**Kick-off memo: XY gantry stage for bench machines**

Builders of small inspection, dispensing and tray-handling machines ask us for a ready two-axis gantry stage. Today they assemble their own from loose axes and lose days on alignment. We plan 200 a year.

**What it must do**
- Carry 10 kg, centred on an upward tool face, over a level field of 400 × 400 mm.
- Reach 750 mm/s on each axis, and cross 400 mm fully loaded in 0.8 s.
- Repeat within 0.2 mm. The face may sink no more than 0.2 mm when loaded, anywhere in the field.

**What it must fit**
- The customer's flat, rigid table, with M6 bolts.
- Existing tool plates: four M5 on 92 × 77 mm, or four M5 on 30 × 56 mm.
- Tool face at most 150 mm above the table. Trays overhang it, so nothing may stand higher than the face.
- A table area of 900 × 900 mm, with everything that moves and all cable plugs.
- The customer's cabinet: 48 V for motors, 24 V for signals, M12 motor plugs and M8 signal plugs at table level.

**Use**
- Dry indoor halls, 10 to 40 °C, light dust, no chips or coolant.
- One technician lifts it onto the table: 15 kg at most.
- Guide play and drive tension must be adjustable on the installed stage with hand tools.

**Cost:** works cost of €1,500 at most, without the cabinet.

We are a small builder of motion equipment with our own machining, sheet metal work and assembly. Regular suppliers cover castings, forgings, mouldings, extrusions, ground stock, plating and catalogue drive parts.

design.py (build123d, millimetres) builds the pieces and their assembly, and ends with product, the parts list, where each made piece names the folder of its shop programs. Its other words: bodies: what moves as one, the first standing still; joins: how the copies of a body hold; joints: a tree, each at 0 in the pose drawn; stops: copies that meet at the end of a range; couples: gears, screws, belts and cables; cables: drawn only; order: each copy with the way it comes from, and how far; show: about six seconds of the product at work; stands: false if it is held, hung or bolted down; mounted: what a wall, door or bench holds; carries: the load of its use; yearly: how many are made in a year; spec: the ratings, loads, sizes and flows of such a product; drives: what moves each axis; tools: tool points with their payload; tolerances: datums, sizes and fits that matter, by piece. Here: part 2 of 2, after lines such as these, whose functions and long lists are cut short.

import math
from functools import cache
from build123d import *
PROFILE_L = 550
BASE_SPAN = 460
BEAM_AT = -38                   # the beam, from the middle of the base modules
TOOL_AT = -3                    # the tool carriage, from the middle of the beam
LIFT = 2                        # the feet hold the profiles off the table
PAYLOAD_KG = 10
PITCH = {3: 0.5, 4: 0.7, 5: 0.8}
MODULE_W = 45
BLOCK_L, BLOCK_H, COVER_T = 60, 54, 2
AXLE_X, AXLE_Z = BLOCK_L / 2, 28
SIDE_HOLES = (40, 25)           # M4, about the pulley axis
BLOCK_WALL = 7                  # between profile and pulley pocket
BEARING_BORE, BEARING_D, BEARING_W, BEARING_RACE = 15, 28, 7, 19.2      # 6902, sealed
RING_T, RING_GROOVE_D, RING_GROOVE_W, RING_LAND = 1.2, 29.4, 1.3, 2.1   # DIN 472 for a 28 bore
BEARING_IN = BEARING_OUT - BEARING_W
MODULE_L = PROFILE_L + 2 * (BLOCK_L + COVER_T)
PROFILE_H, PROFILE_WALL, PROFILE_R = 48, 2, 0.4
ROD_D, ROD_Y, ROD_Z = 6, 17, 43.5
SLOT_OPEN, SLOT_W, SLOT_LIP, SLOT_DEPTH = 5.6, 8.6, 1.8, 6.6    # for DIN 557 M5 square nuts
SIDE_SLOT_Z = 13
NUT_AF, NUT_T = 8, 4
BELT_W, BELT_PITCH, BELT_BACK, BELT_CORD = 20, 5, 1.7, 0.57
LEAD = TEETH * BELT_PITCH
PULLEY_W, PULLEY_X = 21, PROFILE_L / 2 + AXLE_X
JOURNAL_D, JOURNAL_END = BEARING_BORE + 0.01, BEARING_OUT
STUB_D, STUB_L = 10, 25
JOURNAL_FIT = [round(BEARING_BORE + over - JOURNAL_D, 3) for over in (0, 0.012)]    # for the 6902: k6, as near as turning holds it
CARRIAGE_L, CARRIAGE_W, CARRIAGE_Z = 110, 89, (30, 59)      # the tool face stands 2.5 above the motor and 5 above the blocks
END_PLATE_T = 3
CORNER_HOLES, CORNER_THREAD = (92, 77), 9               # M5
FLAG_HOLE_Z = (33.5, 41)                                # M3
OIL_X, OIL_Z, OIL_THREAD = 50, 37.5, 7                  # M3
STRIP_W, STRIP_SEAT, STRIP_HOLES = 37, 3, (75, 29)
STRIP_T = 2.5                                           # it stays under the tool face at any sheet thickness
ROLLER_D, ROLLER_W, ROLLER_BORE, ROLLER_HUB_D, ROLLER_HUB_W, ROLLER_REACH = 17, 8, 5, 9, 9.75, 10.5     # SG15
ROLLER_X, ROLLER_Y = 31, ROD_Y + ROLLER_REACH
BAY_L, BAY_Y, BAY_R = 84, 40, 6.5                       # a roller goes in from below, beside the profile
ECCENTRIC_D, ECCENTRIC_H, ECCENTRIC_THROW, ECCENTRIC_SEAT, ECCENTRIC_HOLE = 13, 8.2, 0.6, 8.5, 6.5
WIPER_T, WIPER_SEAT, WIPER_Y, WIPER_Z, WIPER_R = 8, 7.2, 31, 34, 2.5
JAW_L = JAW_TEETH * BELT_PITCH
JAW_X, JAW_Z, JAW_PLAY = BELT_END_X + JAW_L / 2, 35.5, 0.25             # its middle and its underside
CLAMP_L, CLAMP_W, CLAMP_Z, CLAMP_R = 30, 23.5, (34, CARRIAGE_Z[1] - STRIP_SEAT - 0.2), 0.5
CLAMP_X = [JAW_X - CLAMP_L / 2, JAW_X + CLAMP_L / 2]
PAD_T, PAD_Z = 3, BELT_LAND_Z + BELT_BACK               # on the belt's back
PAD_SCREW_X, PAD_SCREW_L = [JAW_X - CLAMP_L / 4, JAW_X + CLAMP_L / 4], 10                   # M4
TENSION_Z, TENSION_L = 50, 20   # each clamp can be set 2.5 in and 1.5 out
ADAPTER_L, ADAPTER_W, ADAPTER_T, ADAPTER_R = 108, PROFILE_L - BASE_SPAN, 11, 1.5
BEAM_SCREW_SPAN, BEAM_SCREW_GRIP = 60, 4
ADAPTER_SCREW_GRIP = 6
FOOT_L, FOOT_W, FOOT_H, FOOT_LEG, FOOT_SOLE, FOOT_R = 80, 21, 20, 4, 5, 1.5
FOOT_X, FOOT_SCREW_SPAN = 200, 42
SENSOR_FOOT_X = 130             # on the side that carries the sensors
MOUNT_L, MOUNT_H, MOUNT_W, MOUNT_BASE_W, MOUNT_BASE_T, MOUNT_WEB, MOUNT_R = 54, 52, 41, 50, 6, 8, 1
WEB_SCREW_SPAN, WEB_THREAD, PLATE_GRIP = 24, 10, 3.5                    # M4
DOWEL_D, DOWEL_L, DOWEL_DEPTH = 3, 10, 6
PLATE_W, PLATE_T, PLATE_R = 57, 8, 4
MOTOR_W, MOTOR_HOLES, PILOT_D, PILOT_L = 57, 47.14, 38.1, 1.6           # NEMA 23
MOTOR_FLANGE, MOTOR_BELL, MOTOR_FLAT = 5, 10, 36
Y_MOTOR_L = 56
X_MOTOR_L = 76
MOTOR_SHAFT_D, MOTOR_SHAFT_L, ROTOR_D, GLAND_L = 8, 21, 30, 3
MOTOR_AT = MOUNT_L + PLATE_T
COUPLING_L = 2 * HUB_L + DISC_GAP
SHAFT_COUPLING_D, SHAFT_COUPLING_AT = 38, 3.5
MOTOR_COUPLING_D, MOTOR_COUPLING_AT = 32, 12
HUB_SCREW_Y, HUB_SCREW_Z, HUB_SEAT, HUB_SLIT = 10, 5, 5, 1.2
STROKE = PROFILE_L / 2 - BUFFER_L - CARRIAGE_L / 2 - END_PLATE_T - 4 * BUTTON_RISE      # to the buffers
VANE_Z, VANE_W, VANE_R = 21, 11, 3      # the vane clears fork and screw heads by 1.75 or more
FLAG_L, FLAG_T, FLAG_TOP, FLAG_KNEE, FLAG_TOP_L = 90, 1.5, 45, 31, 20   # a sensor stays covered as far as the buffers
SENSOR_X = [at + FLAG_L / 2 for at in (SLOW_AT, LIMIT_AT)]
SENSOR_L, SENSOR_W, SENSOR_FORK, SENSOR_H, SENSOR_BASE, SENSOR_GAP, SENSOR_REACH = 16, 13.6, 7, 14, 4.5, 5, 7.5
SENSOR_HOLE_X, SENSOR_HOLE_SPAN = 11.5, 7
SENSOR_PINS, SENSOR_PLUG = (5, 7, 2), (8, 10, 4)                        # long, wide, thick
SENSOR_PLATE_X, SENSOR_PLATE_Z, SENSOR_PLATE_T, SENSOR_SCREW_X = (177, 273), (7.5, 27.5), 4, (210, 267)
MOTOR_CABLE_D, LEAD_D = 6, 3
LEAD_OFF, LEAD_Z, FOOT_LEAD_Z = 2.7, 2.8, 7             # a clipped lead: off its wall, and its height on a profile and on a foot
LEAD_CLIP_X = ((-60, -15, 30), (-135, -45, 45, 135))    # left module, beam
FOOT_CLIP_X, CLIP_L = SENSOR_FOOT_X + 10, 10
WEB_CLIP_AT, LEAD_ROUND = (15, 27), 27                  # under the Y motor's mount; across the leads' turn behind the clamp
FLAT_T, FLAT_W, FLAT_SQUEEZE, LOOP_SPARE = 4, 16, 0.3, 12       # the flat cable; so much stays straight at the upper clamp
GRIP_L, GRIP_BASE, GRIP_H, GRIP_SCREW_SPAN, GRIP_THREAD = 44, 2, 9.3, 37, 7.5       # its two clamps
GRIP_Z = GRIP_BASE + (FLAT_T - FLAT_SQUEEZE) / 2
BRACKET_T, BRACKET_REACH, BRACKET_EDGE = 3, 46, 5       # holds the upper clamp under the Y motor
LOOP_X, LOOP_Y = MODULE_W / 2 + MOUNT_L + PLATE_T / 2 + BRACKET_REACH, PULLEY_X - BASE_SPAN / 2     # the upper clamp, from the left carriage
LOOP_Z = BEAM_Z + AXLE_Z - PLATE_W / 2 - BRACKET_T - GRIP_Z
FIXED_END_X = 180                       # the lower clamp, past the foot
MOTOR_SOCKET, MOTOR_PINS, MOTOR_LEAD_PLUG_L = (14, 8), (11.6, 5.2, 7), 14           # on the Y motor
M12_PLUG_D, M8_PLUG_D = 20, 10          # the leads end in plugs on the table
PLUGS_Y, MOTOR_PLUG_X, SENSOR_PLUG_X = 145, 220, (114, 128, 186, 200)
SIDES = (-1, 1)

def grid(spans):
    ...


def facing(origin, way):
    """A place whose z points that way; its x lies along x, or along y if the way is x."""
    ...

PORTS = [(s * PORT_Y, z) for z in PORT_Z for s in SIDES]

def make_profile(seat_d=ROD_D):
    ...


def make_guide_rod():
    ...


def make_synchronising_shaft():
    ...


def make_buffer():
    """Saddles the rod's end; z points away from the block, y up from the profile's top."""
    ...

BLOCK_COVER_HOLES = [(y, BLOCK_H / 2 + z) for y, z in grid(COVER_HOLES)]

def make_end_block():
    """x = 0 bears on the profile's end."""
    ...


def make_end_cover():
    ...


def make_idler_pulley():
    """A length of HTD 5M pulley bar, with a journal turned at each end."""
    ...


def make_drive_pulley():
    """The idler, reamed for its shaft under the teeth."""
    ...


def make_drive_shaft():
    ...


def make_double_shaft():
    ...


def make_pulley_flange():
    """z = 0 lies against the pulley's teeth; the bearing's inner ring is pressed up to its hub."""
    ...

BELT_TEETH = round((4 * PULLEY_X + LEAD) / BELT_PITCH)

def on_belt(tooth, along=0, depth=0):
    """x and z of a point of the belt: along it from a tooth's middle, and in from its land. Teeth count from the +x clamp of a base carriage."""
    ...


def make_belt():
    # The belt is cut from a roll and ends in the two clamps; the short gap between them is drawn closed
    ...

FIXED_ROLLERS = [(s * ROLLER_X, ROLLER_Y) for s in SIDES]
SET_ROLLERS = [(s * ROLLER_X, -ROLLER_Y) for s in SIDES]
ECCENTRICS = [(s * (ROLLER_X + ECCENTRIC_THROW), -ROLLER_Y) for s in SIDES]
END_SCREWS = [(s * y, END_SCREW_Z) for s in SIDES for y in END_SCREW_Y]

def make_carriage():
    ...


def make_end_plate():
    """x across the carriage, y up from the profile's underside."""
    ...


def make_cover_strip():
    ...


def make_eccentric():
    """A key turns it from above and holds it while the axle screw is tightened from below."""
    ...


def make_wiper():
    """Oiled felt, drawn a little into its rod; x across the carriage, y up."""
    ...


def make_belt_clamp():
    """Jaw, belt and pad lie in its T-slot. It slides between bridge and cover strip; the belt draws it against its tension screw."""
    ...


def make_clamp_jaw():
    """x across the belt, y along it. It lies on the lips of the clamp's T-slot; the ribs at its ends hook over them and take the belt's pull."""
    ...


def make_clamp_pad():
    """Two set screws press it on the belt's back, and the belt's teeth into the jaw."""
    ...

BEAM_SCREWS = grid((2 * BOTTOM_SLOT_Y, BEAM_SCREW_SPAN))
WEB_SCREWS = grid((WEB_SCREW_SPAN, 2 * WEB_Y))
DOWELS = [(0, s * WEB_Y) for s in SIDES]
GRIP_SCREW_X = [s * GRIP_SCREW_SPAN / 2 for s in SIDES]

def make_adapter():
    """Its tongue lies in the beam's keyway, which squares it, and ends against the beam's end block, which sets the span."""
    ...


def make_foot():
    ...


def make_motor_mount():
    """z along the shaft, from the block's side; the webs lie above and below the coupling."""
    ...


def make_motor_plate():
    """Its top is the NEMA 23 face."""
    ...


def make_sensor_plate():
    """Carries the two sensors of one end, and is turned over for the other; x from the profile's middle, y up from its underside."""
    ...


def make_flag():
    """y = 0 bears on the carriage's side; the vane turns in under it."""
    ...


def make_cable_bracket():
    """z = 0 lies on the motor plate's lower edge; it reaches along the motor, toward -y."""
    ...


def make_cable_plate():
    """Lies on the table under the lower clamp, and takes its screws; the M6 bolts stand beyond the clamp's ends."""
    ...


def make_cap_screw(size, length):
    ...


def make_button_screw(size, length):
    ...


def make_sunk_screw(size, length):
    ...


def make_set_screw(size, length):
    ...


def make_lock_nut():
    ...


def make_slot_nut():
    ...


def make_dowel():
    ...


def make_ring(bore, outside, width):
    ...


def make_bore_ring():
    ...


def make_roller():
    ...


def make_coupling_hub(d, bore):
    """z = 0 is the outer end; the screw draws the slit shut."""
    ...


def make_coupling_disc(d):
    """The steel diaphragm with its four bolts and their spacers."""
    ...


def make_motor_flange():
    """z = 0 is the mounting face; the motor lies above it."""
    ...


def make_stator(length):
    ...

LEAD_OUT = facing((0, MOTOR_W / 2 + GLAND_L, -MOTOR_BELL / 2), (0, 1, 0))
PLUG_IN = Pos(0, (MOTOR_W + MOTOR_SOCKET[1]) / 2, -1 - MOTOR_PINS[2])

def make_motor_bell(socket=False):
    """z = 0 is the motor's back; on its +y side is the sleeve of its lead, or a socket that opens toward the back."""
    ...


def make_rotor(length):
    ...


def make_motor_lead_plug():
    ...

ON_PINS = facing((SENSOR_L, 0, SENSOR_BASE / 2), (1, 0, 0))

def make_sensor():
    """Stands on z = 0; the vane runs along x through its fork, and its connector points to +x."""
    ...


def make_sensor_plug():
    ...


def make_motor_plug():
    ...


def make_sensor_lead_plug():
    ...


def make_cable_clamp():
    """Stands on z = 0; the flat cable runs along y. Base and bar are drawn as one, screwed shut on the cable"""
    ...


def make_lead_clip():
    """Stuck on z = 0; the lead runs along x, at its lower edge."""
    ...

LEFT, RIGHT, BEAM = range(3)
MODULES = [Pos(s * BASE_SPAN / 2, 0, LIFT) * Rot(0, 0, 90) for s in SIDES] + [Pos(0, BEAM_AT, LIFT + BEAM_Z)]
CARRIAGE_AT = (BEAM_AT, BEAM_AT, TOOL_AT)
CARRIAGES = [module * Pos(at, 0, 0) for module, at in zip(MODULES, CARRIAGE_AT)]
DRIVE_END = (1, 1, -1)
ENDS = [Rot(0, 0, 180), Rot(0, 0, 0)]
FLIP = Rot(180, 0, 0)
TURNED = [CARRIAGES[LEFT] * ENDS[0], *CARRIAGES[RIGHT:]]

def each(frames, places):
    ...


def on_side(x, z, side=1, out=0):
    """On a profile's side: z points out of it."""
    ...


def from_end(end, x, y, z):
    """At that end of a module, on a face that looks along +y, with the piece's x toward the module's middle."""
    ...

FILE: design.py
def on_axle(module, end, side):
    """A pulley's place, turned so that a groove meets a tooth of the belt."""
    x, z = max((on_belt(tooth) for tooth in range(BELT_TEETH)), key=lambda spot: end * spot[0])
    return MODULES[module] * Location(Plane((end * PULLEY_X, 0, AXLE_Z), x_dir=(x - end * PULLEY_X, 0, z - AXLE_Z), z_dir=(0, side, 0)))


def hubs(couplings):
    return couplings, [place * Pos(0, 0, COUPLING_L) * FLIP for place in couplings]


BLOCKS = each(MODULES, [end * Pos(PROFILE_L / 2, 0, 0) for end in ENDS])
BLOCK_SIDES = each(BLOCKS, [on_side(AXLE_X, AXLE_Z, side) for side in SIDES])
CARRIAGE_ENDS = each(CARRIAGES, ENDS)
END_PLATES = each(CARRIAGE_ENDS, [facing((CARRIAGE_L / 2, 0, 0), (1, 0, 0))])
ROLLERS = each(TURNED, [Pos(x, y, ROD_Z) for x, y in FIXED_ROLLERS + SET_ROLLERS])
ADAPTERS = each(TURNED[:BEAM], [Pos(0, 0, CARRIAGE_Z[1])])
# Four feet a module
FEET = [module * turn * Pos(s * x, MODULE_W / 2, -LIFT)
        for module, row in zip(MODULES, ((FOOT_X, SENSOR_FOOT_X), (FOOT_X, FOOT_X))) for turn, x in zip(ENDS, row) for s in SIDES]
MOUNTS = [MODULES[RIGHT] * on_side(PULLEY_X, AXLE_Z, -1), MODULES[BEAM] * on_side(-PULLEY_X, AXLE_Z, 1)]
MOTORS = each(MOUNTS, [Pos(0, 0, MOTOR_AT)])
MOTOR_BACKS = [motor * Pos(0, 0, length) * Rot(0, 0, turn) for motor, length, turn in zip(MOTORS, (X_MOTOR_L, Y_MOTOR_L), (-90, 90))]
SHAFT_COUPLINGS = each([MODULES[LEFT] * on_side(PULLEY_X, AXLE_Z, -1), MODULES[RIGHT] * on_side(PULLEY_X, AXLE_Z, 1)], [Pos(0, 0, SHAFT_COUPLING_AT)])
MOTOR_COUPLINGS = each(MOUNTS, [Pos(0, 0, MOTOR_COUPLING_AT)])
SENSED = [MODULES[LEFT], MODULES[BEAM]]
SENSOR_Y = MODULE_W / 2 + SENSOR_PLATE_T
SENSORS = each(SENSED, [from_end(end, x, SENSOR_Y, VANE_Z) for end in SIDES for x in SENSOR_X])
FLAGS = each([CARRIAGES[LEFT], CARRIAGES[BEAM]], [Pos(0, CARRIAGE_W / 2, 0)])
DRIVE_AXLES = [on_axle(LEFT, 1, -1), on_axle(RIGHT, 1, -1), on_axle(BEAM, -1, 1)]
BRACKET = MOUNTS[1] * facing((0, PLATE_W / 2, MOUNT_L + PLATE_T / 2), (0, 1, 0))
UPPER_CLAMP = BRACKET * Pos(0, -BRACKET_REACH, BRACKET_T)
LOWER_CLAMP = MODULES[LEFT] * Pos(FIXED_END_X, LOOP_Y, BRACKET_T - LIFT) * Rot(0, 0, 90)
LEFT_CLIPS = [on_side(x, LEAD_Z) for x in LEAD_CLIP_X[0]] + [on_side(s * FOOT_CLIP_X, FOOT_LEAD_Z, out=FOOT_LEG) for s in SIDES]
WEB_CLIPS = each(MOUNTS[1:], [facing((0, MOUNT_H / 2, z), (0, 1, 0)) for z in WEB_CLIP_AT])
MOTOR_PLUGS = [facing((BASE_SPAN / 2 + MODULE_W / 2 + MOTOR_AT + X_MOTOR_L - MOTOR_BELL / 2, PULLEY_X + 85, M12_PLUG_D / 2), (0, 1, 0)),
               MODULES[LEFT] * facing((MOTOR_PLUG_X, PLUGS_Y, M12_PLUG_D / 2 - LIFT), (0, 1, 0))]

AT = {
    "Profile": MODULES,
    "Guide rod": each(MODULES, [facing((0, s * ROD_Y, ROD_Z), (1, 0, 0)) for s in SIDES]),
    "End block": BLOCKS,
    "Block screw": each(BLOCKS, [facing((BLOCK_WALL, y, z), (1, 0, 0)) for y, z in PORTS]),
    "Buffer": each(BLOCKS, [Location(Plane((0, s * ROD_Y, PROFILE_H), x_dir=(0, -1, 0), z_dir=(-1, 0, 0))) for s in SIDES]),
    "End cover": each(BLOCKS, [facing((BLOCK_L, 0, BLOCK_H / 2), (1, 0, 0))]),
    "Cover screw": each(BLOCKS, [facing((BLOCK_L + COVER_T, y, z), (1, 0, 0)) for y, z in BLOCK_COVER_HOLES]),
    "Bearing outer ring": each(BLOCK_SIDES, [Pos(0, 0, BEARING_IN - MODULE_W / 2)]),
    "Bearing inner ring": each(BLOCK_SIDES, [Pos(0, 0, BEARING_IN - MODULE_W / 2)]),
    "Bore ring": each(BLOCK_SIDES, [Pos(0, 0, -RING_LAND - RING_GROOVE_W)]),
    "Idler pulley": [on_axle(module, -DRIVE_END[module], 1) for module in (LEFT, RIGHT, BEAM)],
    "Drive pulley": DRIVE_AXLES,
    "Drive shaft": [DRIVE_AXLES[LEFT], DRIVE_AXLES[BEAM]],
    "Double shaft": [DRIVE_AXLES[RIGHT]],
    "Pulley flange": each(BLOCK_SIDES, [Pos(0, 0, (PULLEY_W - MODULE_W) / 2)]),
    "Belt": MODULES,
    "Carriage": TURNED,
    "Roller": ROLLERS,
    "Roller hub": each(ROLLERS, [Pos(0, 0, -ROLLER_W / 2)]),
    "Axle screw": each(ROLLERS, [Pos(0, 0, -ROLLER_W / 2) * FLIP]),
    "Eccentric": each(TURNED, [Pos(x, y, CARRIAGE_Z[1] - ECCENTRIC_SEAT) * turn for (x, y), turn in zip(ECCENTRICS, ENDS)]),
    "Wiper": each(CARRIAGE_ENDS, [Location(Plane(((CARRIAGE_L - WIPER_SEAT) / 2, 0, 0), x_dir=(0, s, 0), z_dir=(s, 0, 0))) for s in SIDES]),
    "Oil plug": each(CARRIAGE_ENDS, [facing((OIL_X, s * CARRIAGE_W / 2, OIL_Z), (0, s, 0)) for s in SIDES]),
    "End plate": END_PLATES,
    "End plate screw": each(END_PLATES, [Pos(y, z, END_PLATE_T) for y, z in END_SCREWS]),
    "Belt clamp": CARRIAGE_ENDS,
    "Clamp jaw": each(CARRIAGE_ENDS, [Rot(0, 0, -90)]),
    "Clamp pad": each(CARRIAGE_ENDS, [Pos(JAW_X, 0, PAD_Z)]),
    "Pad screw": each(CARRIAGE_ENDS, [Pos(x, 0, PAD_Z + PAD_T + PAD_SCREW_L) for x in PAD_SCREW_X]),
    "Tension screw": each(CARRIAGE_ENDS, [facing((CLAMP_X[1] + TENSION_L, 0, TENSION_Z), (1, 0, 0))]),
    "Lock nut": each(END_PLATES, [Pos(0, TENSION_Z, END_PLATE_T)]),
    "Cover strip": each(CARRIAGES, [Pos(0, 0, CARRIAGE_Z[1] - STRIP_SEAT)]),
    "Strip screw": each(CARRIAGES, [Pos(x, y, CARRIAGE_Z[1] - STRIP_SEAT + STRIP_T) for x, y in grid(STRIP_HOLES)]),
    "Adapter": ADAPTERS,
    "Adapter screw": each(ADAPTERS, [Pos(x, y, ADAPTER_SCREW_GRIP) for x, y in grid(CORNER_HOLES)]),
    "Beam screw": each(ADAPTERS, [Pos(x, y, ADAPTER_T - BEAM_SCREW_GRIP) * FLIP for x, y in BEAM_SCREWS]),
    "Foot": FEET,
    "Foot screw": each(FEET, [facing((s * FOOT_SCREW_SPAN / 2, FOOT_LEG, LIFT + SIDE_SLOT_Z), (0, 1, 0)) for s in SIDES]),
    "Synchronising shaft": [facing((0, PULLEY_X, LIFT + AXLE_Z), (1, 0, 0))],
    "Shaft coupling hub": sum(hubs(SHAFT_COUPLINGS), []),
    "Shaft coupling disc": each(SHAFT_COUPLINGS, [Pos(0, 0, COUPLING_L / 2)]),
    "Pulley hub": hubs(MOTOR_COUPLINGS)[0],
    "Motor hub": hubs(MOTOR_COUPLINGS)[1],
    "Motor coupling disc": each(MOTOR_COUPLINGS, [Pos(0, 0, COUPLING_L / 2)]),
    "Hub screw": each(sum(hubs(SHAFT_COUPLINGS) + hubs(MOTOR_COUPLINGS), []), [facing((HUB_SEAT, HUB_SCREW_Y, HUB_SCREW_Z), (1, 0, 0))]),
    "Motor mount": MOUNTS,
    "Mount screw": each(MOUNTS, [Pos(x, y, MOUNT_BASE_T) for x, y in grid(SIDE_HOLES)]),
    "Dowel": each(MOUNTS, [Pos(x, y, MOUNT_L - DOWEL_DEPTH) for x, y in DOWELS]),
    "Motor plate": [mount * Pos(0, 0, MOUNT_L) * turn for mount, turn in zip(MOUNTS, ENDS)],
    "Plate screw": each(MOUNTS, [Pos(x, y, MOUNT_L + PLATE_GRIP) for x, y in WEB_SCREWS]),
    "Motor screw": each(MOTORS, [Pos(x, y, MOTOR_FLANGE) for x, y in grid((MOTOR_HOLES, MOTOR_HOLES))]),
    **{f"{axis} motor {part}": [motor] for axis, motor in zip("XY", MOTORS) for part in ("flange", "stator", "rotor")},
    **{f"{axis} motor bell": [back] for axis, back in zip("XY", MOTOR_BACKS)},
    "Sensor plate": each(SENSED, [Location(Plane((0, y, 0), x_dir=(end, 0, 0), z_dir=(0, -end, 0))) for end, y in zip(SIDES, (MODULE_W / 2, SENSOR_Y))]),
    "Sensor plate screw": each(SENSED, [on_side(end * x, SIDE_SLOT_Z, out=SENSOR_PLATE_T) for end in SIDES for x in SENSOR_SCREW_X]),
    "Sensor": SENSORS,
    "Sensor screw": each(SENSORS, [Pos(SENSOR_HOLE_X, s * SENSOR_HOLE_SPAN / 2, SENSOR_BASE) for s in SIDES]),
    "Sensor plug": each(SENSORS, [ON_PINS]),
    "Flag": FLAGS,
    "Flag screw": each(FLAGS, [facing((0, FLAG_T, z), (0, 1, 0)) for z in FLAG_HOLE_Z]),
    "Motor lead plug": [MOTOR_BACKS[1] * PLUG_IN],
    "Cable bracket": [BRACKET],
    "Bracket screw": each([BRACKET], [Pos(x, 0, BRACKET_T) for x in GRIP_SCREW_X]),
    "Cable clamp": [LOWER_CLAMP, UPPER_CLAMP],
    "Upper clamp screw": each([UPPER_CLAMP], [Pos(x, 0, GRIP_H) for x in GRIP_SCREW_X]),
    "Lower clamp screw": each([LOWER_CLAMP], [Pos(x, 0, GRIP_H) for x in GRIP_SCREW_X]),
    "Cable plate": [LOWER_CLAMP * Pos(0, 0, -BRACKET_T)],
    "Lead clip": each(SENSED[:1], LEFT_CLIPS) + each(SENSED[1:], [on_side(x, LEAD_Z) for x in LEAD_CLIP_X[1]]) + WEB_CLIPS,
    "Motor plug": MOTOR_PLUGS,
    "Sensor lead plug": each(SENSED[:1], [facing((x, PLUGS_Y, M8_PLUG_D / 2 - LIFT), (0, 1, 0)) for x in SENSOR_PLUG_X]),
}
for nut, screw, grip in (("Foot nut", "Foot screw", FOOT_LEG), ("Beam nut", "Beam screw", BEAM_SCREW_GRIP), ("Sensor nut", "Sensor plate screw", SENSOR_PLATE_T)):
    AT[nut] = each(AT[screw], [Pos(0, 0, -grip - SLOT_LIP)])


def placed(piece, shape):
    return [place * shape for place in AT[piece]]


if __name__ == "__main__":
    assembly = Compound(children=[
        *placed("Profile", make_profile()),  # Profile
        *placed("Guide rod", make_guide_rod()),  # Guide rod
        *placed("End block", make_end_block()),  # End block
        *placed("Block screw", make_cap_screw(4, 16)),  # Block screw
        *placed("Buffer", make_buffer()),  # Buffer
        *placed("End cover", make_end_cover()),  # End cover
        *placed("Cover screw", make_button_screw(4, 10)),  # Cover screw
        *placed("Bearing outer ring", make_ring(BEARING_RACE + 0.6, BEARING_D, BEARING_W)),  # Bearing outer ring
        *placed("Bearing inner ring", make_ring(BEARING_BORE, BEARING_RACE, BEARING_W)),  # Bearing inner ring
        *placed("Bore ring", make_bore_ring()),  # Bore ring
        *placed("Idler pulley", make_idler_pulley()),  # Idler pulley
        *placed("Drive pulley", make_drive_pulley()),  # Drive pulley
        *placed("Drive shaft", make_drive_shaft()),  # Drive shaft
        *placed("Double shaft", make_double_shaft()),  # Double shaft
        *placed("Pulley flange", make_pulley_flange()),  # Pulley flange
        *placed("Belt", make_belt()),  # Belt
        *placed("Carriage", make_carriage()),  # Carriage
        *placed("Roller", make_roller()),  # Roller
        *placed("Roller hub", make_ring(ROLLER_BORE, ROLLER_HUB_D, ROLLER_HUB_W)),  # Roller hub
        *placed("Axle screw", make_cap_screw(5, 16)),  # Axle screw
        *placed("Eccentric", make_eccentric()),  # Eccentric
        *placed("Wiper", make_wiper()),  # Wiper
        *placed("Oil plug", make_button_screw(3, 6)),  # Oil plug
        *placed("End plate", make_end_plate()),  # End plate
        *placed("End plate screw", make_button_screw(4, 10)),  # End plate screw
        *placed("Belt clamp", make_belt_clamp()),  # Belt clamp
        *placed("Clamp jaw", make_clamp_jaw()),  # Clamp jaw
        *placed("Clamp pad", make_clamp_pad()),  # Clamp pad
        *placed("Pad screw", make_set_screw(4, PAD_SCREW_L)),  # Pad screw
        *placed("Tension screw", make_set_screw(4, TENSION_L)),  # Tension screw
        *placed("Lock nut", make_lock_nut()),  # Lock nut
        *placed("Cover strip", make_cover_strip()),  # Cover strip
        *placed("Strip screw", make_sunk_screw(3, 8)),  # Strip screw
        *placed("Adapter", make_adapter()),  # Adapter
        *placed("Adapter screw", make_cap_screw(5, 14)),  # Adapter screw
        *placed("Beam screw", make_cap_screw(5, 10)),  # Beam screw
        *placed("Beam nut", make_slot_nut()),  # Beam nut
        *placed("Foot", make_foot()),  # Foot
        *placed("Foot screw", make_cap_screw(5, 10)),  # Foot screw
        *placed("Foot nut", make_slot_nut()),  # Foot nut
        *placed("Synchronising shaft", make_synchronising_shaft()),  # Synchronising shaft
        *placed("Shaft coupling hub", make_coupling_hub(SHAFT_COUPLING_D, STUB_D)),  # Shaft coupling hub
        *placed("Shaft coupling disc", make_coupling_disc(SHAFT_COUPLING_D)),  # Shaft coupling disc
        *placed("Pulley hub", make_coupling_hub(MOTOR_COUPLING_D, STUB_D)),  # Pulley hub
        *placed("Motor hub", make_coupling_hub(MOTOR_COUPLING_D, MOTOR_SHAFT_D)),  # Motor hub
        *placed("Motor coupling disc", make_coupling_disc(MOTOR_COUPLING_D)),  # Motor coupling disc
        *placed("Hub screw", make_cap_screw(4, 12)),  # Hub screw
        *placed("Motor mount", make_motor_mount()),  # Motor mount
        *placed("Mount screw", make_cap_screw(4, 16)),  # Mount screw
        *placed("Dowel", make_dowel()),  # Dowel
        *placed("Motor plate", make_motor_plate()),  # Motor plate
        *placed("Plate screw", make_cap_screw(4, 12)),  # Plate screw
        *placed("Motor screw", make_cap_screw(4, 12)),  # Motor screw
        *placed("X motor flange", make_motor_flange()),  # X motor flange
        *placed("X motor stator", make_stator(X_MOTOR_L)),  # X motor stator
        *placed("X motor bell", make_motor_bell()),  # X motor bell
        *placed("X motor rotor", make_rotor(X_MOTOR_L)),  # X motor rotor
        *placed("Y motor flange", make_motor_flange()),  # Y motor flange
        *placed("Y motor stator", make_stator(Y_MOTOR_L)),  # Y motor stator
        *placed("Y motor bell", make_motor_bell(socket=True)),  # Y motor bell
        *placed("Y motor rotor", make_rotor(Y_MOTOR_L)),  # Y motor rotor
        *placed("Sensor plate", make_sensor_plate()),  # Sensor plate
        *placed("Sensor plate screw", make_cap_screw(5, 10)),  # Sensor plate screw
        *placed("Sensor nut", make_slot_nut()),  # Sensor nut
        *placed("Sensor", make_sensor()),  # Sensor
        *placed("Sensor screw", make_button_screw(3, 8)),  # Sensor screw
        *placed("Sensor plug", make_sensor_plug()),  # Sensor plug
        *placed("Flag", make_flag()),  # Flag
        *placed("Flag screw", make_button_screw(3, 6)),  # Flag screw
        *placed("Motor lead plug", make_motor_lead_plug()),  # Motor lead plug
        *placed("Cable bracket", make_cable_bracket()),  # Cable bracket
        *placed("Bracket screw", make_button_screw(3, 8)),  # Bracket screw
        *placed("Cable clamp", make_cable_clamp()),  # Cable clamp
        *placed("Upper clamp screw", make_button_screw(3, 12)),  # Upper clamp screw
        *placed("Lower clamp screw", make_button_screw(3, 12)),  # Lower clamp screw
        *placed("Cable plate", make_cable_plate()),  # Cable plate
        *placed("Lead clip", make_lead_clip()),  # Lead clip
        *placed("Motor plug", make_motor_plug()),  # Motor plug
        *placed("Sensor lead plug", make_sensor_lead_plug()),  # Sensor lead plug
    ])


# ---------------------------------------------------------------- The product

def made(folder, material, finish, **more):
    return {"folder": folder, "material": material, "finish": finish, **more}


def standard(name):
    return {"bought": name, "finish": "stainless steel"}


def unit(name, material, finish, grams, **more):
    return {"bought": name, "material": material, "finish": finish, "grams": grams, **more}


def thread(male, d, start, end):
    return [{"male": male, "d": d, "pitch": PITCH[d], "from": start, "to": end}]


def copies(piece, *numbers):
    return [f"{piece}-{n}" for n in numbers or range(1, len(AT[piece]) + 1)]


def share(piece, part, parts=3):
    """The copies on one of the three modules, or on one of the two axes."""
    count = len(AT[piece]) // parts
    return copies(piece, *range(part * count + 1, (part + 1) * count + 1))


def shares(pieces, part, parts=3):
    return [copy for piece in pieces for copy in share(piece, part, parts)]


def place_of(copy):
    piece, number = copy.rsplit("-", 1)
    return AT[piece][int(number) - 1]


def point(place, *at):
    return [round(v, 3) for v in (place * Pos(*at or (0, 0, 0))).position]


def heading(place, way=(0, 0, 1)):
    return [round(v, 3) for v in (place * Pos(way)).position - place.position]


def put(names, travel, way=(0, 0, 1)):
    """Steps that bring copies in from a way in their own frames; those that come the same way share a step."""
    steps = {}
    for name in names:
        steps.setdefault(tuple(heading(place_of(name), way)), []).append(name)
    return [{"put": group, "from": list(source), "travel": travel} for source, group in steps.items()]


def put_as_one(names, travel, way=(0, 0, 1)):
    return [{"put": names, "from": heading(place_of(names[0]), way), "travel": travel}]


MILLED, SHEET, EXTRUDED, BLACK = "aluminium 6061-T6", "aluminium 5052-H32", "aluminium 6063-T6", "#1c1c24 anodised aluminium"
PULLEY_BAR, GREEN = "aluminium 6061-T6", "#3dbb55 anodised aluminium"
X_MOTOR = "NEMA 23 stepper motor 57 x 76, 1.8 deg, 2.0 N m, 4 A, 48 V"
Y_MOTOR = "NEMA 23 stepper motor 57 x 56, 1.8 deg, 1.2 N m, 3 A, 48 V"
SHAFT_COUPLING = "diaphragm clamp coupling 38 x 41, bores 10 and 10, 6 N m"
MOTOR_COUPLING = "diaphragm clamp coupling 32 x 41, bores 10 and 8, 4 N m"
TRACK_ROLLER = "SG15 U-groove track roller bearing 5 x 17 x 8"
BELT = "open timing belt HTD 5M, 20 wide, polyurethane with steel cords, cut to 1275"
SLOT_NUT = unit("DIN 557 M5 square nut", "mild steel S235", "zinc steel", 1.5, threads=thread(False, 5, [0, 0, 0], [0, 0, -NUT_T]))
HUB_THREAD = thread(False, 4, [-HUB_SLIT / 2, HUB_SCREW_Y, HUB_SCREW_Z], [-10, HUB_SCREW_Y, HUB_SCREW_Z])

PIECES = {
    "Profile": made("profile", EXTRUDED, "#d2cfc6 anodised aluminium", set=True),
    "Guide rod": made("guide_rod", "hardened shaft steel", "chrome"),
    "End block": made("end_block", MILLED, BLACK),
    "Buffer": made("buffer", "TPU", "#f08a3c plastic"),
    "End cover": made("end_cover", SHEET, BLACK),
    "Idler pulley": made("idler_pulley", PULLEY_BAR, "anodised aluminium"),
    "Drive pulley": made("drive_pulley", PULLEY_BAR, "anodised aluminium"),
    "Drive shaft": made("drive_shaft", "steel C45", "nickel"),
    "Double shaft": made("double_shaft", "steel C45", "nickel"),
    "Pulley flange": made("pulley_flange", "free-cutting steel 11SMnPb30", "nickel"),
    "Carriage": made("carriage", MILLED, BLACK),
    "Eccentric": made("eccentric", "free-cutting steel 11SMnPb30", "blackened steel"),
    "Wiper": made("wiper", "felt", "white felt"),
    "End plate": made("end_plate", SHEET, BLACK),
    "Belt clamp": made("belt_clamp", MILLED, "aluminium"),
    "Clamp jaw": made("clamp_jaw", EXTRUDED, "aluminium"),
    "Clamp pad": made("clamp_pad", EXTRUDED, "aluminium"),
    "Cover strip": made("cover_strip", SHEET, BLACK),
    "Adapter": made("adapter", MILLED, BLACK),
    "Foot": made("foot", EXTRUDED, BLACK),
    "Synchronising shaft": made("synchronising_shaft", "hardened shaft steel", "chrome"),
    "Motor mount": made("motor_mount", MILLED, BLACK),
    "Motor plate": made("motor_plate", MILLED, BLACK),
    "Sensor plate": made("sensor_plate", SHEET, BLACK),
    "Flag": made("flag", "steel DC01", "zinc steel"),
    "Cable bracket": made("cable_bracket", "steel DC01", "zinc steel"),
    "Cable plate": made("cable_plate", "steel DC01", "zinc steel"),
    "Bearing outer ring": {"bought": "BEARING 6902", "finish": "blackened steel"},
    "Bearing inner ring": {"bought": "BEARING 6902"},
    "Bore ring": unit("DIN 472 circlip 28 x 1.2", "spring steel", "blackened steel", 1.8, flexible=True),
    "Belt": unit(BELT, "TPU", "black rubber", 110),
    "Roller": unit(TRACK_ROLLER, "bearing steel 100Cr6", "steel", 7),
    "Roller hub": unit(TRACK_ROLLER, "bearing steel 100Cr6", "steel", 3),
    "Shaft coupling hub": unit(SHAFT_COUPLING, MILLED, GREEN, 44, threads=HUB_THREAD),
    "Shaft coupling disc": unit(SHAFT_COUPLING, "stainless steel 304", "stainless steel", 12),
    "Pulley hub": unit(MOTOR_COUPLING, MILLED, GREEN, 29, threads=HUB_THREAD),
    "Motor hub": unit(MOTOR_COUPLING, MILLED, GREEN, 30, threads=HUB_THREAD),
    "Motor coupling disc": unit(MOTOR_COUPLING, "stainless steel 304", "stainless steel", 9),
    "X motor flange": unit(X_MOTOR, "aluminium A380", "aluminium", 55),
    "X motor stator": unit(X_MOTOR, "mild steel S235", "black paint", 660),
    "X motor bell": unit(X_MOTOR, "aluminium A380", "aluminium", 65),
    "X motor rotor": unit(X_MOTOR, "stainless steel 303", "steel", 270),
    "Y motor flange": unit(Y_MOTOR, "aluminium A380", "aluminium", 55),
    "Y motor stator": unit(Y_MOTOR, "mild steel S235", "black paint", 400),
    "Y motor bell": unit(Y_MOTOR, "aluminium A380", "aluminium", 65),
    "Y motor rotor": unit(Y_MOTOR, "stainless steel 303", "steel", 180),
    "Sensor": unit("slot photo sensor, 5 mm gap, NPN, 24 V 15 mA, with connector", "PBT-GF30", "black plastic", 4),
    "Sensor plug": unit("keyed crimp plug for the photo sensor, 4 poles, 1 A", "PA6", "black plastic", 1),
    "Motor lead plug": unit("keyed crimp plug for the stepper motor, 4 poles, 5 A", "PA6", "black plastic", 2),
    "Cable clamp": unit("clamp for self-supporting flat cable 16 x 4", "PA6-GF30", "black plastic", 4),
    "Lead clip": unit("self-adhesive cable clip", "PA6", "black plastic", 1),
    "Motor plug": unit("M12 cable plug, L-coded, 4 poles and earth, 63 V 12 A", "PA6", "black plastic", 25),
    "Sensor lead plug": unit("M8 cable plug, A-coded, 4 poles, 30 V 3 A", "PA6", "black plastic", 7),
    "Pad screw": {"bought": "ISO4026 M4x10", "finish": "blackened steel"},
    "Tension screw": {"bought": "ISO4026 M4x20", "finish": "blackened steel"},
    "Lock nut": {"bought": "ISO4035 M4", "finish": "blackened steel"},
    **{nut: SLOT_NUT for nut in ("Foot nut", "Beam nut", "Sensor nut")},
    **{piece: standard(name) for name, pieces in {
        "ISO4762 M4x12": ["Hub screw", "Plate screw", "Motor screw"],
        "ISO4762 M4x16": ["Block screw", "Mount screw"],
        "ISO4762 M5x10": ["Foot screw", "Sensor plate screw", "Beam screw"],
        "ISO4762 M5x14": ["Adapter screw"],
        "ISO4762 M5x16": ["Axle screw"],
        "ISO7380 M3x6": ["Oil plug", "Flag screw"],
        "ISO7380 M3x8": ["Sensor screw", "Bracket screw"],
        "ISO7380 M3x12": ["Upper clamp screw", "Lower clamp screw"],
        "ISO7380 M4x10": ["Cover screw", "End plate screw"],
        "ISO10642 M3x8": ["Strip screw"],
        "ISO2338 3x10": ["Dowel"]}.items() for piece in pieces},
}

# ---- Bodies and joints
ON_RAIL = ["Profile", "Guide rod", "End block", "Block screw", "Buffer", "End cover", "Cover screw", "Bearing outer ring", "Bore ring"]
ON_CARRIAGE = ["Carriage", "Roller hub", "Axle screw", "Eccentric", "Wiper", "Oil plug", "End plate", "End plate screw", "Belt clamp",
               "Clamp jaw", "Clamp pad", "Pad screw", "Tension screw", "Lock nut", "Cover strip", "Strip screw"]
ON_MOUNT = ["Motor mount", "Mount screw", "Dowel", "Motor plate", "Plate screw", "Motor screw"]
ON_SIDE = ["Sensor plate", "Sensor plate screw", "Sensor nut", "Sensor", "Sensor screw", "Sensor plug"]
MOTOR_COUPLING_PARTS = ["Pulley hub", "Motor coupling disc", "Motor hub"]
NAMES = ("left", "right", "beam")
BELTS = copies("Belt")
CLIP_WALLS = len(LEAD_CLIP_X[0]) * ["Profile-1"] + copies("Foot", 3, 4) + len(LEAD_CLIP_X[1]) * ["Profile-3"] + len(WEB_CLIPS) * ["Motor mount-2"]
DRIVERS, SHAFTS = copies("Drive pulley"), ["Drive shaft-1", "Double shaft-1", "Drive shaft-2"]
RAIL_BODY, CARRIAGE_BODY = ("frame", "frame", "bridge"), ("bridge", "bridge", "tool carriage")
AXIS_OF = ("X", "X", "Y")


def bearings(ring, module, end):
    return share(f"Bearing {ring} ring", 2 * module + (end > 0), 6)


def pulley_at(module, end):
    return DRIVERS[module] if end == DRIVE_END[module] else f"Idler pulley-{module + 1}"


def shaft_at(module, end):
    return [SHAFTS[module]] if end == DRIVE_END[module] else []


def flanges(module, end):
    return share("Pulley flange", 2 * module + (end > 0), 6)


def turning(module, end):
    return [pulley_at(module, end), *shaft_at(module, end), *flanges(module, end), *bearings("inner", module, end)]


BODIES = {
    "frame": [],
    "bridge": [*shares(ON_CARRIAGE, LEFT), *shares(ON_CARRIAGE, RIGHT), *shares(ON_RAIL, BEAM), *shares(ON_MOUNT + ON_SIDE, 1, 2), *shares(["Flag", "Flag screw"], 0, 2),
               *shares(["Adapter", "Adapter screw", "Beam screw", "Beam nut", "Y motor flange", "Y motor stator", "Y motor bell",
                        "Motor lead plug", "Cable bracket", "Bracket screw", "Upper clamp screw"], 0, 1),
               BELTS[BEAM], "Cable clamp-2", *copies("Lead clip")[len(LEFT_CLIPS):]],
    "tool carriage": [*shares(ON_CARRIAGE, BEAM), *shares(["Flag", "Flag screw"], 1, 2)],
    "X shaft": [*turning(LEFT, 1), *turning(RIGHT, 1), *shares(MOTOR_COUPLING_PARTS, 0, 2), *copies("Hub screw", 1, 2, 3, 4, 5, 7),
                *shares(["Synchronising shaft", "Shaft coupling hub", "Shaft coupling disc", "X motor rotor"], 0, 1)],
    "Y shaft": [*turning(BEAM, -1), *shares(MOTOR_COUPLING_PARTS, 1, 2), *copies("Hub screw", 6, 8), "Y motor rotor-1"],
    **{f"{name} idler": turning(module, -DRIVE_END[module]) for module, name in enumerate(NAMES)},
    **{copy.lower(): [copy] for copy in copies("Roller")},
}


def hinge(body, on, copy):
    return {"name": body, "type": "hinge", "on": on, "moves": body, "at": point(place_of(copy)), "axis": heading(place_of(copy))}


JOINTS = [
    {"name": "X", "type": "slide", "on": "frame", "moves": "bridge", "at": [0, BEAM_AT, LIFT + ROD_Z], "axis": [0, 1, 0], "range": [-STROKE - BEAM_AT, STROKE - BEAM_AT]},
    {"name": "Y", "type": "slide", "on": "bridge", "moves": "tool carriage", "at": point(CARRIAGES[BEAM], 0, 0, ROD_Z), "axis": [1, 0, 0], "range": [-STROKE - TOOL_AT, STROKE - TOOL_AT]},
    hinge("X shaft", "frame", DRIVERS[RIGHT]),
    hinge("Y shaft", "bridge", DRIVERS[BEAM]),
    *[hinge(f"{name} idler", RAIL_BODY[module], f"Idler pulley-{module + 1}") for module, name in enumerate(NAMES)],
    *[hinge(copy.lower(), CARRIAGE_BODY[module], copy) for module in (LEFT, RIGHT, BEAM) for copy in share("Roller", module)],
]

COUPLES = [
    {"follows": "X shaft", "drive": "X", "between": [DRIVERS[RIGHT], "Clamp jaw-4"], "belt": BELTS[RIGHT], "ratio": -360 / LEAD},
    {"follows": "Y shaft", "drive": "Y", "between": [DRIVERS[BEAM], "Clamp jaw-5"], "belt": BELTS[BEAM], "ratio": 360 / LEAD},
    *[{"follows": f"{name} idler", "drive": f"{AXIS_OF[module]} shaft", "between": [f"Idler pulley-{module + 1}", DRIVERS[module]], "belt": BELTS[module],
       "ratio": 1 if module == BEAM else -1}
      for module, name in enumerate(NAMES)],
    *[{"follows": copy.lower(), "drive": AXIS_OF[module], "between": [copy, share("Guide rod", module)[(k < 2) != (module == LEFT)]], "friction": True}
      for module in (LEFT, RIGHT, BEAM) for k, copy in enumerate(share("Roller", module))],
]

# The left module has the same buffers as the right; in work the sensors stop each axis before them
STOPS = [{"joint": AXIS_OF[module], "at": end * STROKE - CARRIAGE_AT[module],
          "between": [share("End plate screw", 2 * module + (end > 0), 6)[0], share("Buffer", 2 * module + (end > 0), 6)[0]]}
         for module in (RIGHT, BEAM) for end in SIDES]

JOINS = [
    *[[rod, f"Profile-{module + 1}", "crimp"] for module in (LEFT, RIGHT, BEAM) for rod in share("Guide rod", module)],
    *[[buffer, f"End block-{k + 1}", "press"] for k in range(6) for buffer in share("Buffer", k, 6)],
    *[[ring, pulley_at(module, end), "press"] for module in (LEFT, RIGHT, BEAM) for end in SIDES for ring in bearings("inner", module, end)],
    *[[shaft, pulley, "press"] for shaft, pulley in zip(SHAFTS, DRIVERS)],
    *[[dowel, f"Motor mount-{k + 1}", "press"] for k in (0, 1) for dowel in share("Dowel", k, 2)],
    *[[hub, shaft, "clamp"] for hub, shaft in zip(
        copies("Shaft coupling hub") + copies("Pulley hub") + copies("Motor hub"),
        SHAFTS[:BEAM] + 2 * ["Synchronising shaft-1"] + SHAFTS[RIGHT:] + ["X motor rotor-1", "Y motor rotor-1"])],
    *[[clip, wall, "glue"] for clip, wall in zip(copies("Lead clip"), CLIP_WALLS)],
    *[[plug, socket, "press"] for plug, socket in zip(copies("Sensor plug") + copies("Motor lead plug"), copies("Sensor") + copies("Y motor bell"))],
]

# ---- Order of assembly
def module_steps(module):
    def own(piece):
        return share(piece, module)

    along, across, name = (1, 0, 0), (0, 1, 0), NAMES[module]
    nuts = {LEFT: share("Foot nut", 0, 2) + share("Sensor nut", 0, 2), RIGHT: share("Foot nut", 1, 2), BEAM: copies("Beam nut") + share("Sensor nut", 1, 2)}
    rollers, axles = [list(pair) for pair in zip(own("Roller"), own("Roller hub"))], own("Axle screw")
    carriage = [{"put": own("Carriage")}, *put(own("Eccentric"), 10)]
    for pair in rollers[:2]:
        carriage += put_as_one(pair, 25, (0, 0, -1))
    carriage += put(axles[:2], 30)
    for k, end in enumerate(own("End plate")):
        carriage += [{"put": share("Wiper", 2 * module + k, 6), "from": heading(place_of(end)), "travel": 12}]
    carriage += [*put(own("End plate"), 10), *put(own("End plate screw"), 15), *put(own("Oil plug"), 10)]
    steps = [{"put": own("Profile")}, *put(own("Guide rod"), MODULE_L), {"put": nuts[module], "from": heading(MODULES[module], along), "travel": MODULE_L},
             {"group": f"{name} carriage", "steps": carriage}, {"put": [f"@{name} carriage"], "from": heading(MODULES[module], along), "travel": PROFILE_L}]
    # With the carriage on its rods, the two adjustable rollers come up beside the profile. Each eccentric is turned until
    # the play is just gone, and is held there while its axle screw is tightened; both stay in reach in the finished gantry
    aside = heading(TURNED[module], (0, ROLLER_Y - (BAY_Y + MODULE_W / 2) / 2, 0))
    steps += [*[{"put": pair, "path": [aside, [0, 0, -CARRIAGE_Z[1]]]} for pair in rollers[2:]], *put(axles[2:], 30)]
    for k, block in enumerate(own("End block")):
        steps += [{"group": block, "steps": [{"put": [block]}, *put(share("Buffer", 2 * module + k, 6), 10)]},
                  {"put": [f"@{block}"], "from": heading(place_of(block), along), "travel": 20}]
    steps += put(own("Block screw"), 75)
    # Shaft, flanges and bearings are pressed home on the pulley aside; the set slides into the block as far as the first bore ring
    for end in SIDES:
        wheel, rings = pulley_at(module, end), share("Bore ring", 2 * module + (end > 0), 6)
        pressing = [{"put": [wheel]}, *put(shaft_at(module, end), 70), *put(flanges(module, end), 45)]
        for pair in zip(bearings("outer", module, end), bearings("inner", module, end)):
            pressing += put_as_one(list(pair), 45)
        steps += [*put(rings[:1], 10), {"group": wheel, "steps": pressing},
                  {"put": [f"@{wheel}"], "from": heading(place_of(rings[1])), "travel": 75}, *put(rings[1:], 35)]
    # Each clamp takes its jaw and pad aside, and is lowered through its window before the screws go in
    for clamp, jaw, pad in zip(own("Belt clamp"), own("Clamp jaw"), own("Clamp pad")):
        lift, out = [0, 0, JAW_Z - CLAMP_Z[0] + JAW_PLAY], heading(place_of(clamp), (JAW_L + BELT_PITCH, 0, 0))
        filling = [{"put": [clamp]}, {"put": [jaw], "path": [lift, out]}, *put([pad], JAW_L, along)]
        steps += [{"group": clamp, "steps": filling}, {"put": [f"@{clamp}"], "from": [0, 0, 1], "travel": 30}]
    # The belt's ends are pushed along the channel in between jaw and pad; the pad screws take 0.4 N m, with medium thread lock
    steps += [{"put": [BELTS[module]], "in_place": "threaded"}, *put(own("Pad screw"), 20),
              *put(own("Cover strip"), 10), *put(own("Strip screw"), 12), *put(own("Tension screw"), 30), *put(own("Lock nut"), 10),
              *put(own("End cover"), 10), *put(own("Cover screw"), 15)]
    if module == BEAM:
        return [*steps, *put(copies("Adapter"), 20, (0, 0, -1)), *put(copies("Beam screw"), 25), *motor_steps(1),
                *put(copies("Motor lead plug"), 10), *put(copies("Cable bracket"), 10), *put(copies("Bracket screw"), 15),
                *put(["Cable clamp-2"], 10), *put(copies("Upper clamp screw"), 20), *put(copies("Lead clip")[-len(WEB_CLIPS):], 10)]
    return steps + put(share("Foot", module, 2), 20, across) + put(share("Foot screw", module, 2), 15)


def motor_steps(k):
    motor = [f"{'XY'[k]} motor {part}-1" for part in ("flange", "stator", "bell", "rotor")]
    return [*put(share("Motor mount", k, 2), 35), *put(share("Mount screw", k, 2), 20), *put(share("Dowel", k, 2), 12),
            *put_as_one(shares(MOTOR_COUPLING_PARTS, k, 2), 50), *put(share("Motor plate", k, 2), 12), *put(share("Plate screw", k, 2), 20),
            *put_as_one(motor, 30), *put(share("Motor screw", k, 2), 15), *put(copies("Hub screw", 5 + k, 7 + k), 30)]


ORDER = [
    *module_steps(RIGHT),
    *put_as_one(["Shaft coupling hub-2", "Shaft coupling disc-2", "Shaft coupling hub-4"], 30),
    *put(copies("Synchronising shaft"), 30, (0, 0, -1)),
    *put_as_one(["Shaft coupling hub-1", "Shaft coupling disc-1", "Shaft coupling hub-3"], 30, (0, 0, -1)),
    {"group": "left module", "steps": module_steps(LEFT)}, {"put": ["@left module"], "from": [-1, 0, 0], "travel": 40},
    # The beam is squared within the play of the adapter screws, which are reached from above; the couplings are clamped last
    {"group": "beam module", "steps": module_steps(BEAM)}, {"put": ["@beam module"], "from": [0, 0, 1], "travel": 30},
    *put(copies("Adapter screw"), 25), *put(copies("Hub screw", 1, 2, 3, 4), 30),
    *motor_steps(0),
    *[{"put": share("Sensor plate", k, 2), "from": heading(module, (0, 1, 0)), "travel": 10} for k, module in enumerate(SENSED)],
    *put(copies("Sensor plate screw"), 15), *put(copies("Sensor"), 10), *put(copies("Sensor screw"), 12), *put(copies("Sensor plug"), 6),
    *put(copies("Flag"), 20, (0, 1, 0)), *put(copies("Flag screw"), 10), *put(copies("Lead clip")[:-len(WEB_CLIPS)], 10),
    *put(copies("Cable plate"), 10), *put(["Cable clamp-1"], 10), *put(copies("Lower clamp screw"), 20), *put(copies("Motor plug") + copies("Sensor lead plug"), 10),
]


# ---- Cables
def via(body, frame, *spots):
    """Points of a cable, each a place and a heading in that frame."""
    return [[body, point(frame, *at), heading(frame, Vector(way).normalized())] for at, way in spots]


def cable(d, *runs):
    return {"d": d, "finish": "black rubber", "through": [spot for run in runs for spot in run]}


def into(plug):
    return via("frame", place_of(plug), ((0, 0, 0), (0, 0, 1)))


def clipped(xs, y, z, toward):
    return [((x + s * toward * CLIP_L / 2, y, z), (toward, 0, 0)) for x in xs[::toward] for s in SIDES]


PLUG_Y, PLUG_Z = SENSOR_Y + SENSOR_BASE / 2, VANE_Z - SENSOR_PLUG[1] / 2
CLIP_Y, UNDER_PLATE_Z, BEND_R = MODULE_W / 2 + LEAD_OFF, FOOT_LEAD_Z - 1, 3.5 * LEAD_D


def from_plug(module, end, sensor, toward):
    """Down out of a sensor's plug and round to run along the profile, toward +x or -x."""
    x = end * (SENSOR_X[sensor] - SENSOR_L - SENSOR_PLUG[0] / 2) + toward * (LEAD_D / 2 + 0.2)
    return via(RAIL_BODY[module], MODULES[module], ((x, PLUG_Y, PLUG_Z), (0, 0, -1)), ((x + toward * BEND_R, PLUG_Y, UNDER_PLATE_Z), (toward, 0, 0)))


def link(module, end):
    """Supply and signal of a limit sensor go on to the plug of the slow-down sensor beside it."""
    back = [[body, at, [-v for v in way]] for body, at, way in from_plug(module, end, 0, end)[::-1]]
    return cable(LEAD_D, from_plug(module, end, 1, -end), back)


def base_lead(end):
    """From the sensors at one end of the left module, through the clips, and over the flat cable beyond the reach of its bend."""
    y, turn = CLIP_Y + FOOT_LEG, FOOT_CLIP_X - CLIP_L / 2 - BEND_R
    spots = clipped([end * FOOT_CLIP_X], y, FOOT_LEAD_Z, -end)
    if end < 0:
        turn -= 2 * LEAD_D
        spots += [((FOOT_L / 2 - SENSOR_FOOT_X, y, UNDER_PLATE_Z), (1, 0, 0)), *clipped(LEAD_CLIP_X[0], CLIP_Y, LEAD_Z, 1),
                  ((SENSOR_FOOT_X - FOOT_L / 2, MODULE_W / 2 + FOOT_W + 2 * LEAD_D, LEAD_D / 2 - LIFT), (1, 0.2, 0))]
    else:
        spots += [((turn, y + BEND_R, FOOT_LEAD_Z), (0, 1, 0))]
    spots += [((turn, LOOP_Y + s * FLAT_W / 2, FLAT_T + LEAD_D - LIFT), (0, 1, 0)) for s in SIDES]
    return cable(LEAD_D, from_plug(LEFT, end, 0, -end), via("frame", MODULES[LEFT], *spots), into(f"Sensor lead plug-{1 + (end > 0)}"))


BEHIND_CLAMP = LOOP_X + PLATE_T / 2 + 2


def loop(lane):
    """One member of the flat cable, from behind the upper clamp, through the lower one, and round toward its plug."""
    y, bottom, held = LOOP_Y + lane * FLAT_T, FLAT_T / 2 - LIFT, BRACKET_T + GRIP_Z - LIFT
    mouth, radius, turn = LOOP_X - PLATE_T / 2, (LOOP_Z - bottom) / 2, BEND_R + (1 - lane) * FLAT_T
    bend, leave = mouth - LOOP_SPARE + (BEAM_AT - STROKE) / 2, FIXED_END_X + PLATE_T / 2 + 2
    upper = via("bridge", MODULES[LEFT], *[((x, y, LOOP_Z), (-1, 0, 0)) for x in (BEAM_AT + BEHIND_CLAMP, BEAM_AT + mouth, bend)],
                ((bend - radius, y, bottom + radius), (0, 0, -1)))
    return upper + via("frame", MODULES[LEFT], *[((x, y, bottom), (1, 0, 0)) for x in (bend, FIXED_END_X - 4 * LOOP_SPARE)],
                       *[((x, y, held), (1, 0, 0)) for x in (FIXED_END_X - PLATE_T / 2, leave)], ((leave + turn, y + turn, held), (0, 1, 0)))


def beam_lead(end):
    """From the sensors at one end of the beam, under the left sensor plate and the motor mount, and round into the flat cable."""
    way, edge, lane = (-1, 0, 0), -PROFILE_L / 2, int(end < 0)
    z, clip_y = LEAD_Z + lane * (LEAD_D + 0.1), MODULE_W / 2 + WEB_CLIP_AT[lane]
    spots = clipped(LEAD_CLIP_X[1], CLIP_Y, LEAD_Z, -1) if end > 0 else []
    spots += [((edge + 32, (CLIP_Y, PLUG_Y)[lane], z), way), ((edge + 2, clip_y, LEAD_D / 2 + 0.8), (-1, 0.1, -0.2))]
    spots += [((-PULLEY_X + x, clip_y, AXLE_Z - MOUNT_H / 2 - LEAD_OFF), way) for x in (MOUNT_W / 2 - 3, CLIP_L / 2, -CLIP_L / 2, 3 - MOUNT_W / 2)]
    radius = LEAD_ROUND / 2 + (1 - lane) * FLAT_T
    y = LOOP_Y + lane * FLAT_T + 2 * radius
    turn = via("bridge", CARRIAGES[LEFT], *[((x, y, LOOP_Z), (1, 0, 0)) for x in (clip_y + 2 * BEND_R, BEHIND_CLAMP)],
               ((BEHIND_CLAMP + radius, y - radius, LOOP_Z), (0, -1, 0)))
    return cable(LEAD_D, from_plug(BEAM, end, end < 0, -1), via("bridge", MODULES[BEAM], *spots), turn, loop(lane), into(f"Sensor lead plug-{4 - lane}"))


def beam_motor_lead():
    """Out of the Y motor's plug, and round behind the motor into the flat cable."""
    start = (CARRIAGES[LEFT].inverse() * AT["Motor lead plug"][0] * Pos(0, 0, MOTOR_LEAD_PLUG_L)).position
    across = Vector(start.X, LOOP_Y - FLAT_T, LOOP_Z) - start
    spots = [(start, (1, 0, 0)), (start + across / 2 + Vector(across.length / 2, 0, 0), across), (start + across, (-1, 0, 0))]
    return cable(FLAT_T, via("bridge", CARRIAGES[LEFT], *spots), loop(-1), into("Motor plug-2"))


# Supplies, from the control cabinet:
#   48 V, 350 W, fused 8 A and switched by the stop relay, to two step drivers
#     X driver, 4 A a phase: X motor, by its M12 plug and its own lead (4 x 0.75 mm2, screened)
#     Y driver, 3 A a phase: Y motor, by its M12 plug, the flat cable (4 x 0.5 mm2, screened) and the motor lead plug
#   24 V, 0.2 A, and eight inputs of the controller: slow-down and limit sensor at each end of each axis, by an M8 plug
#     and a four-core lead (0.14 mm2) to each pair; the four plugs are wired alike (24 V, slow-down, 0 V, limit)
#   Screens: on the earth pins of the M12 plugs; at 48 V the frame needs no protective earth
# The stop button is on the cabinet. There are no brakes, encoders or fans.
# The bridge is fed by one self-supporting continuous-flex flat cable, 16 x 4, for a 500 mm stroke and a bend of R30, which needs no chain:
# spring strips in its edges keep the upper run straight and the loop in its plane. It rolls at R31 (7.8 thicknesses)
# between its two clamps. Beyond them its three members are peeled apart and end in plugs, so it is changed alone.
CABLES = [
    cable(MOTOR_CABLE_D, via("frame", MOTOR_BACKS[0] * LEAD_OUT, ((0, 0, 0), (0, 0, 1))), into("Motor plug-1")),
    beam_motor_lead(),
    *[link(module, end) for module in (LEFT, BEAM) for end in SIDES],
    *[base_lead(end) for end in SIDES],
    *[beam_lead(end) for end in SIDES],
]

TOOL_POINT = point(CARRIAGES[BEAM], 0, 0, CARRIAGE_Z[1])

product = {
    "name": "Belt-driven XY gantry",
    "yearly": 200,
    "pieces": PIECES,
    "bodies": BODIES,
    "joins": JOINS,
    "joints": JOINTS,
    "stops": STOPS,
    "couples": COUPLES,
    # Rated: the pull at 600 rpm; peak: the holding torque over the pulley's pitch radius
    "drives": [{"joint": "X", "by": ["X motor stator-1", "X motor rotor-1"], "rated": 100, "peak": 165, "speed": 750},
               {"joint": "Y", "by": ["Y motor stator-1", "Y motor rotor-1"], "rated": 60, "peak": 100, "speed": 750}],
    "tools": [{"on": "Carriage-3", "at": TOOL_POINT, "payload_kg": PAYLOAD_KG}],
    "carries": [{"on": ["Carriage-3"], "newtons": 10 * PAYLOAD_KG}],
    # It is bolted to the user's table: each foot by two M6, and so is the plate under the flat cable's lower clamp
    "stands": False,
    "mounted": [*copies("Foot"), *copies("Cable plate")],
    "tolerances": {pulley: {"general": "ISO 2768-mK", "features": [{"at": [JOURNAL_D / 2, 0, round(s * (BEARING_IN + BEARING_W / 2), 3)], "size": JOURNAL_FIT} for s in SIDES]}
                   for pulley in ("Idler pulley", "Drive pulley")},
    "cables": CABLES,
    "order": ORDER,
    "show": [{"move": {"X": -150, "Y": -190}, "seconds": 1}, {"move": {"Y": 200}, "seconds": 1}, {"move": {"X": 230}, "seconds": 1},
             {"move": {"Y": -190}, "seconds": 1}, {"move": {"X": -150, "Y": 200}, "seconds": 1.2}, {"move": {"X": 0, "Y": 0}, "seconds": 0.8}],
    "spec": {"grams": 11600, "volts": 48},
}
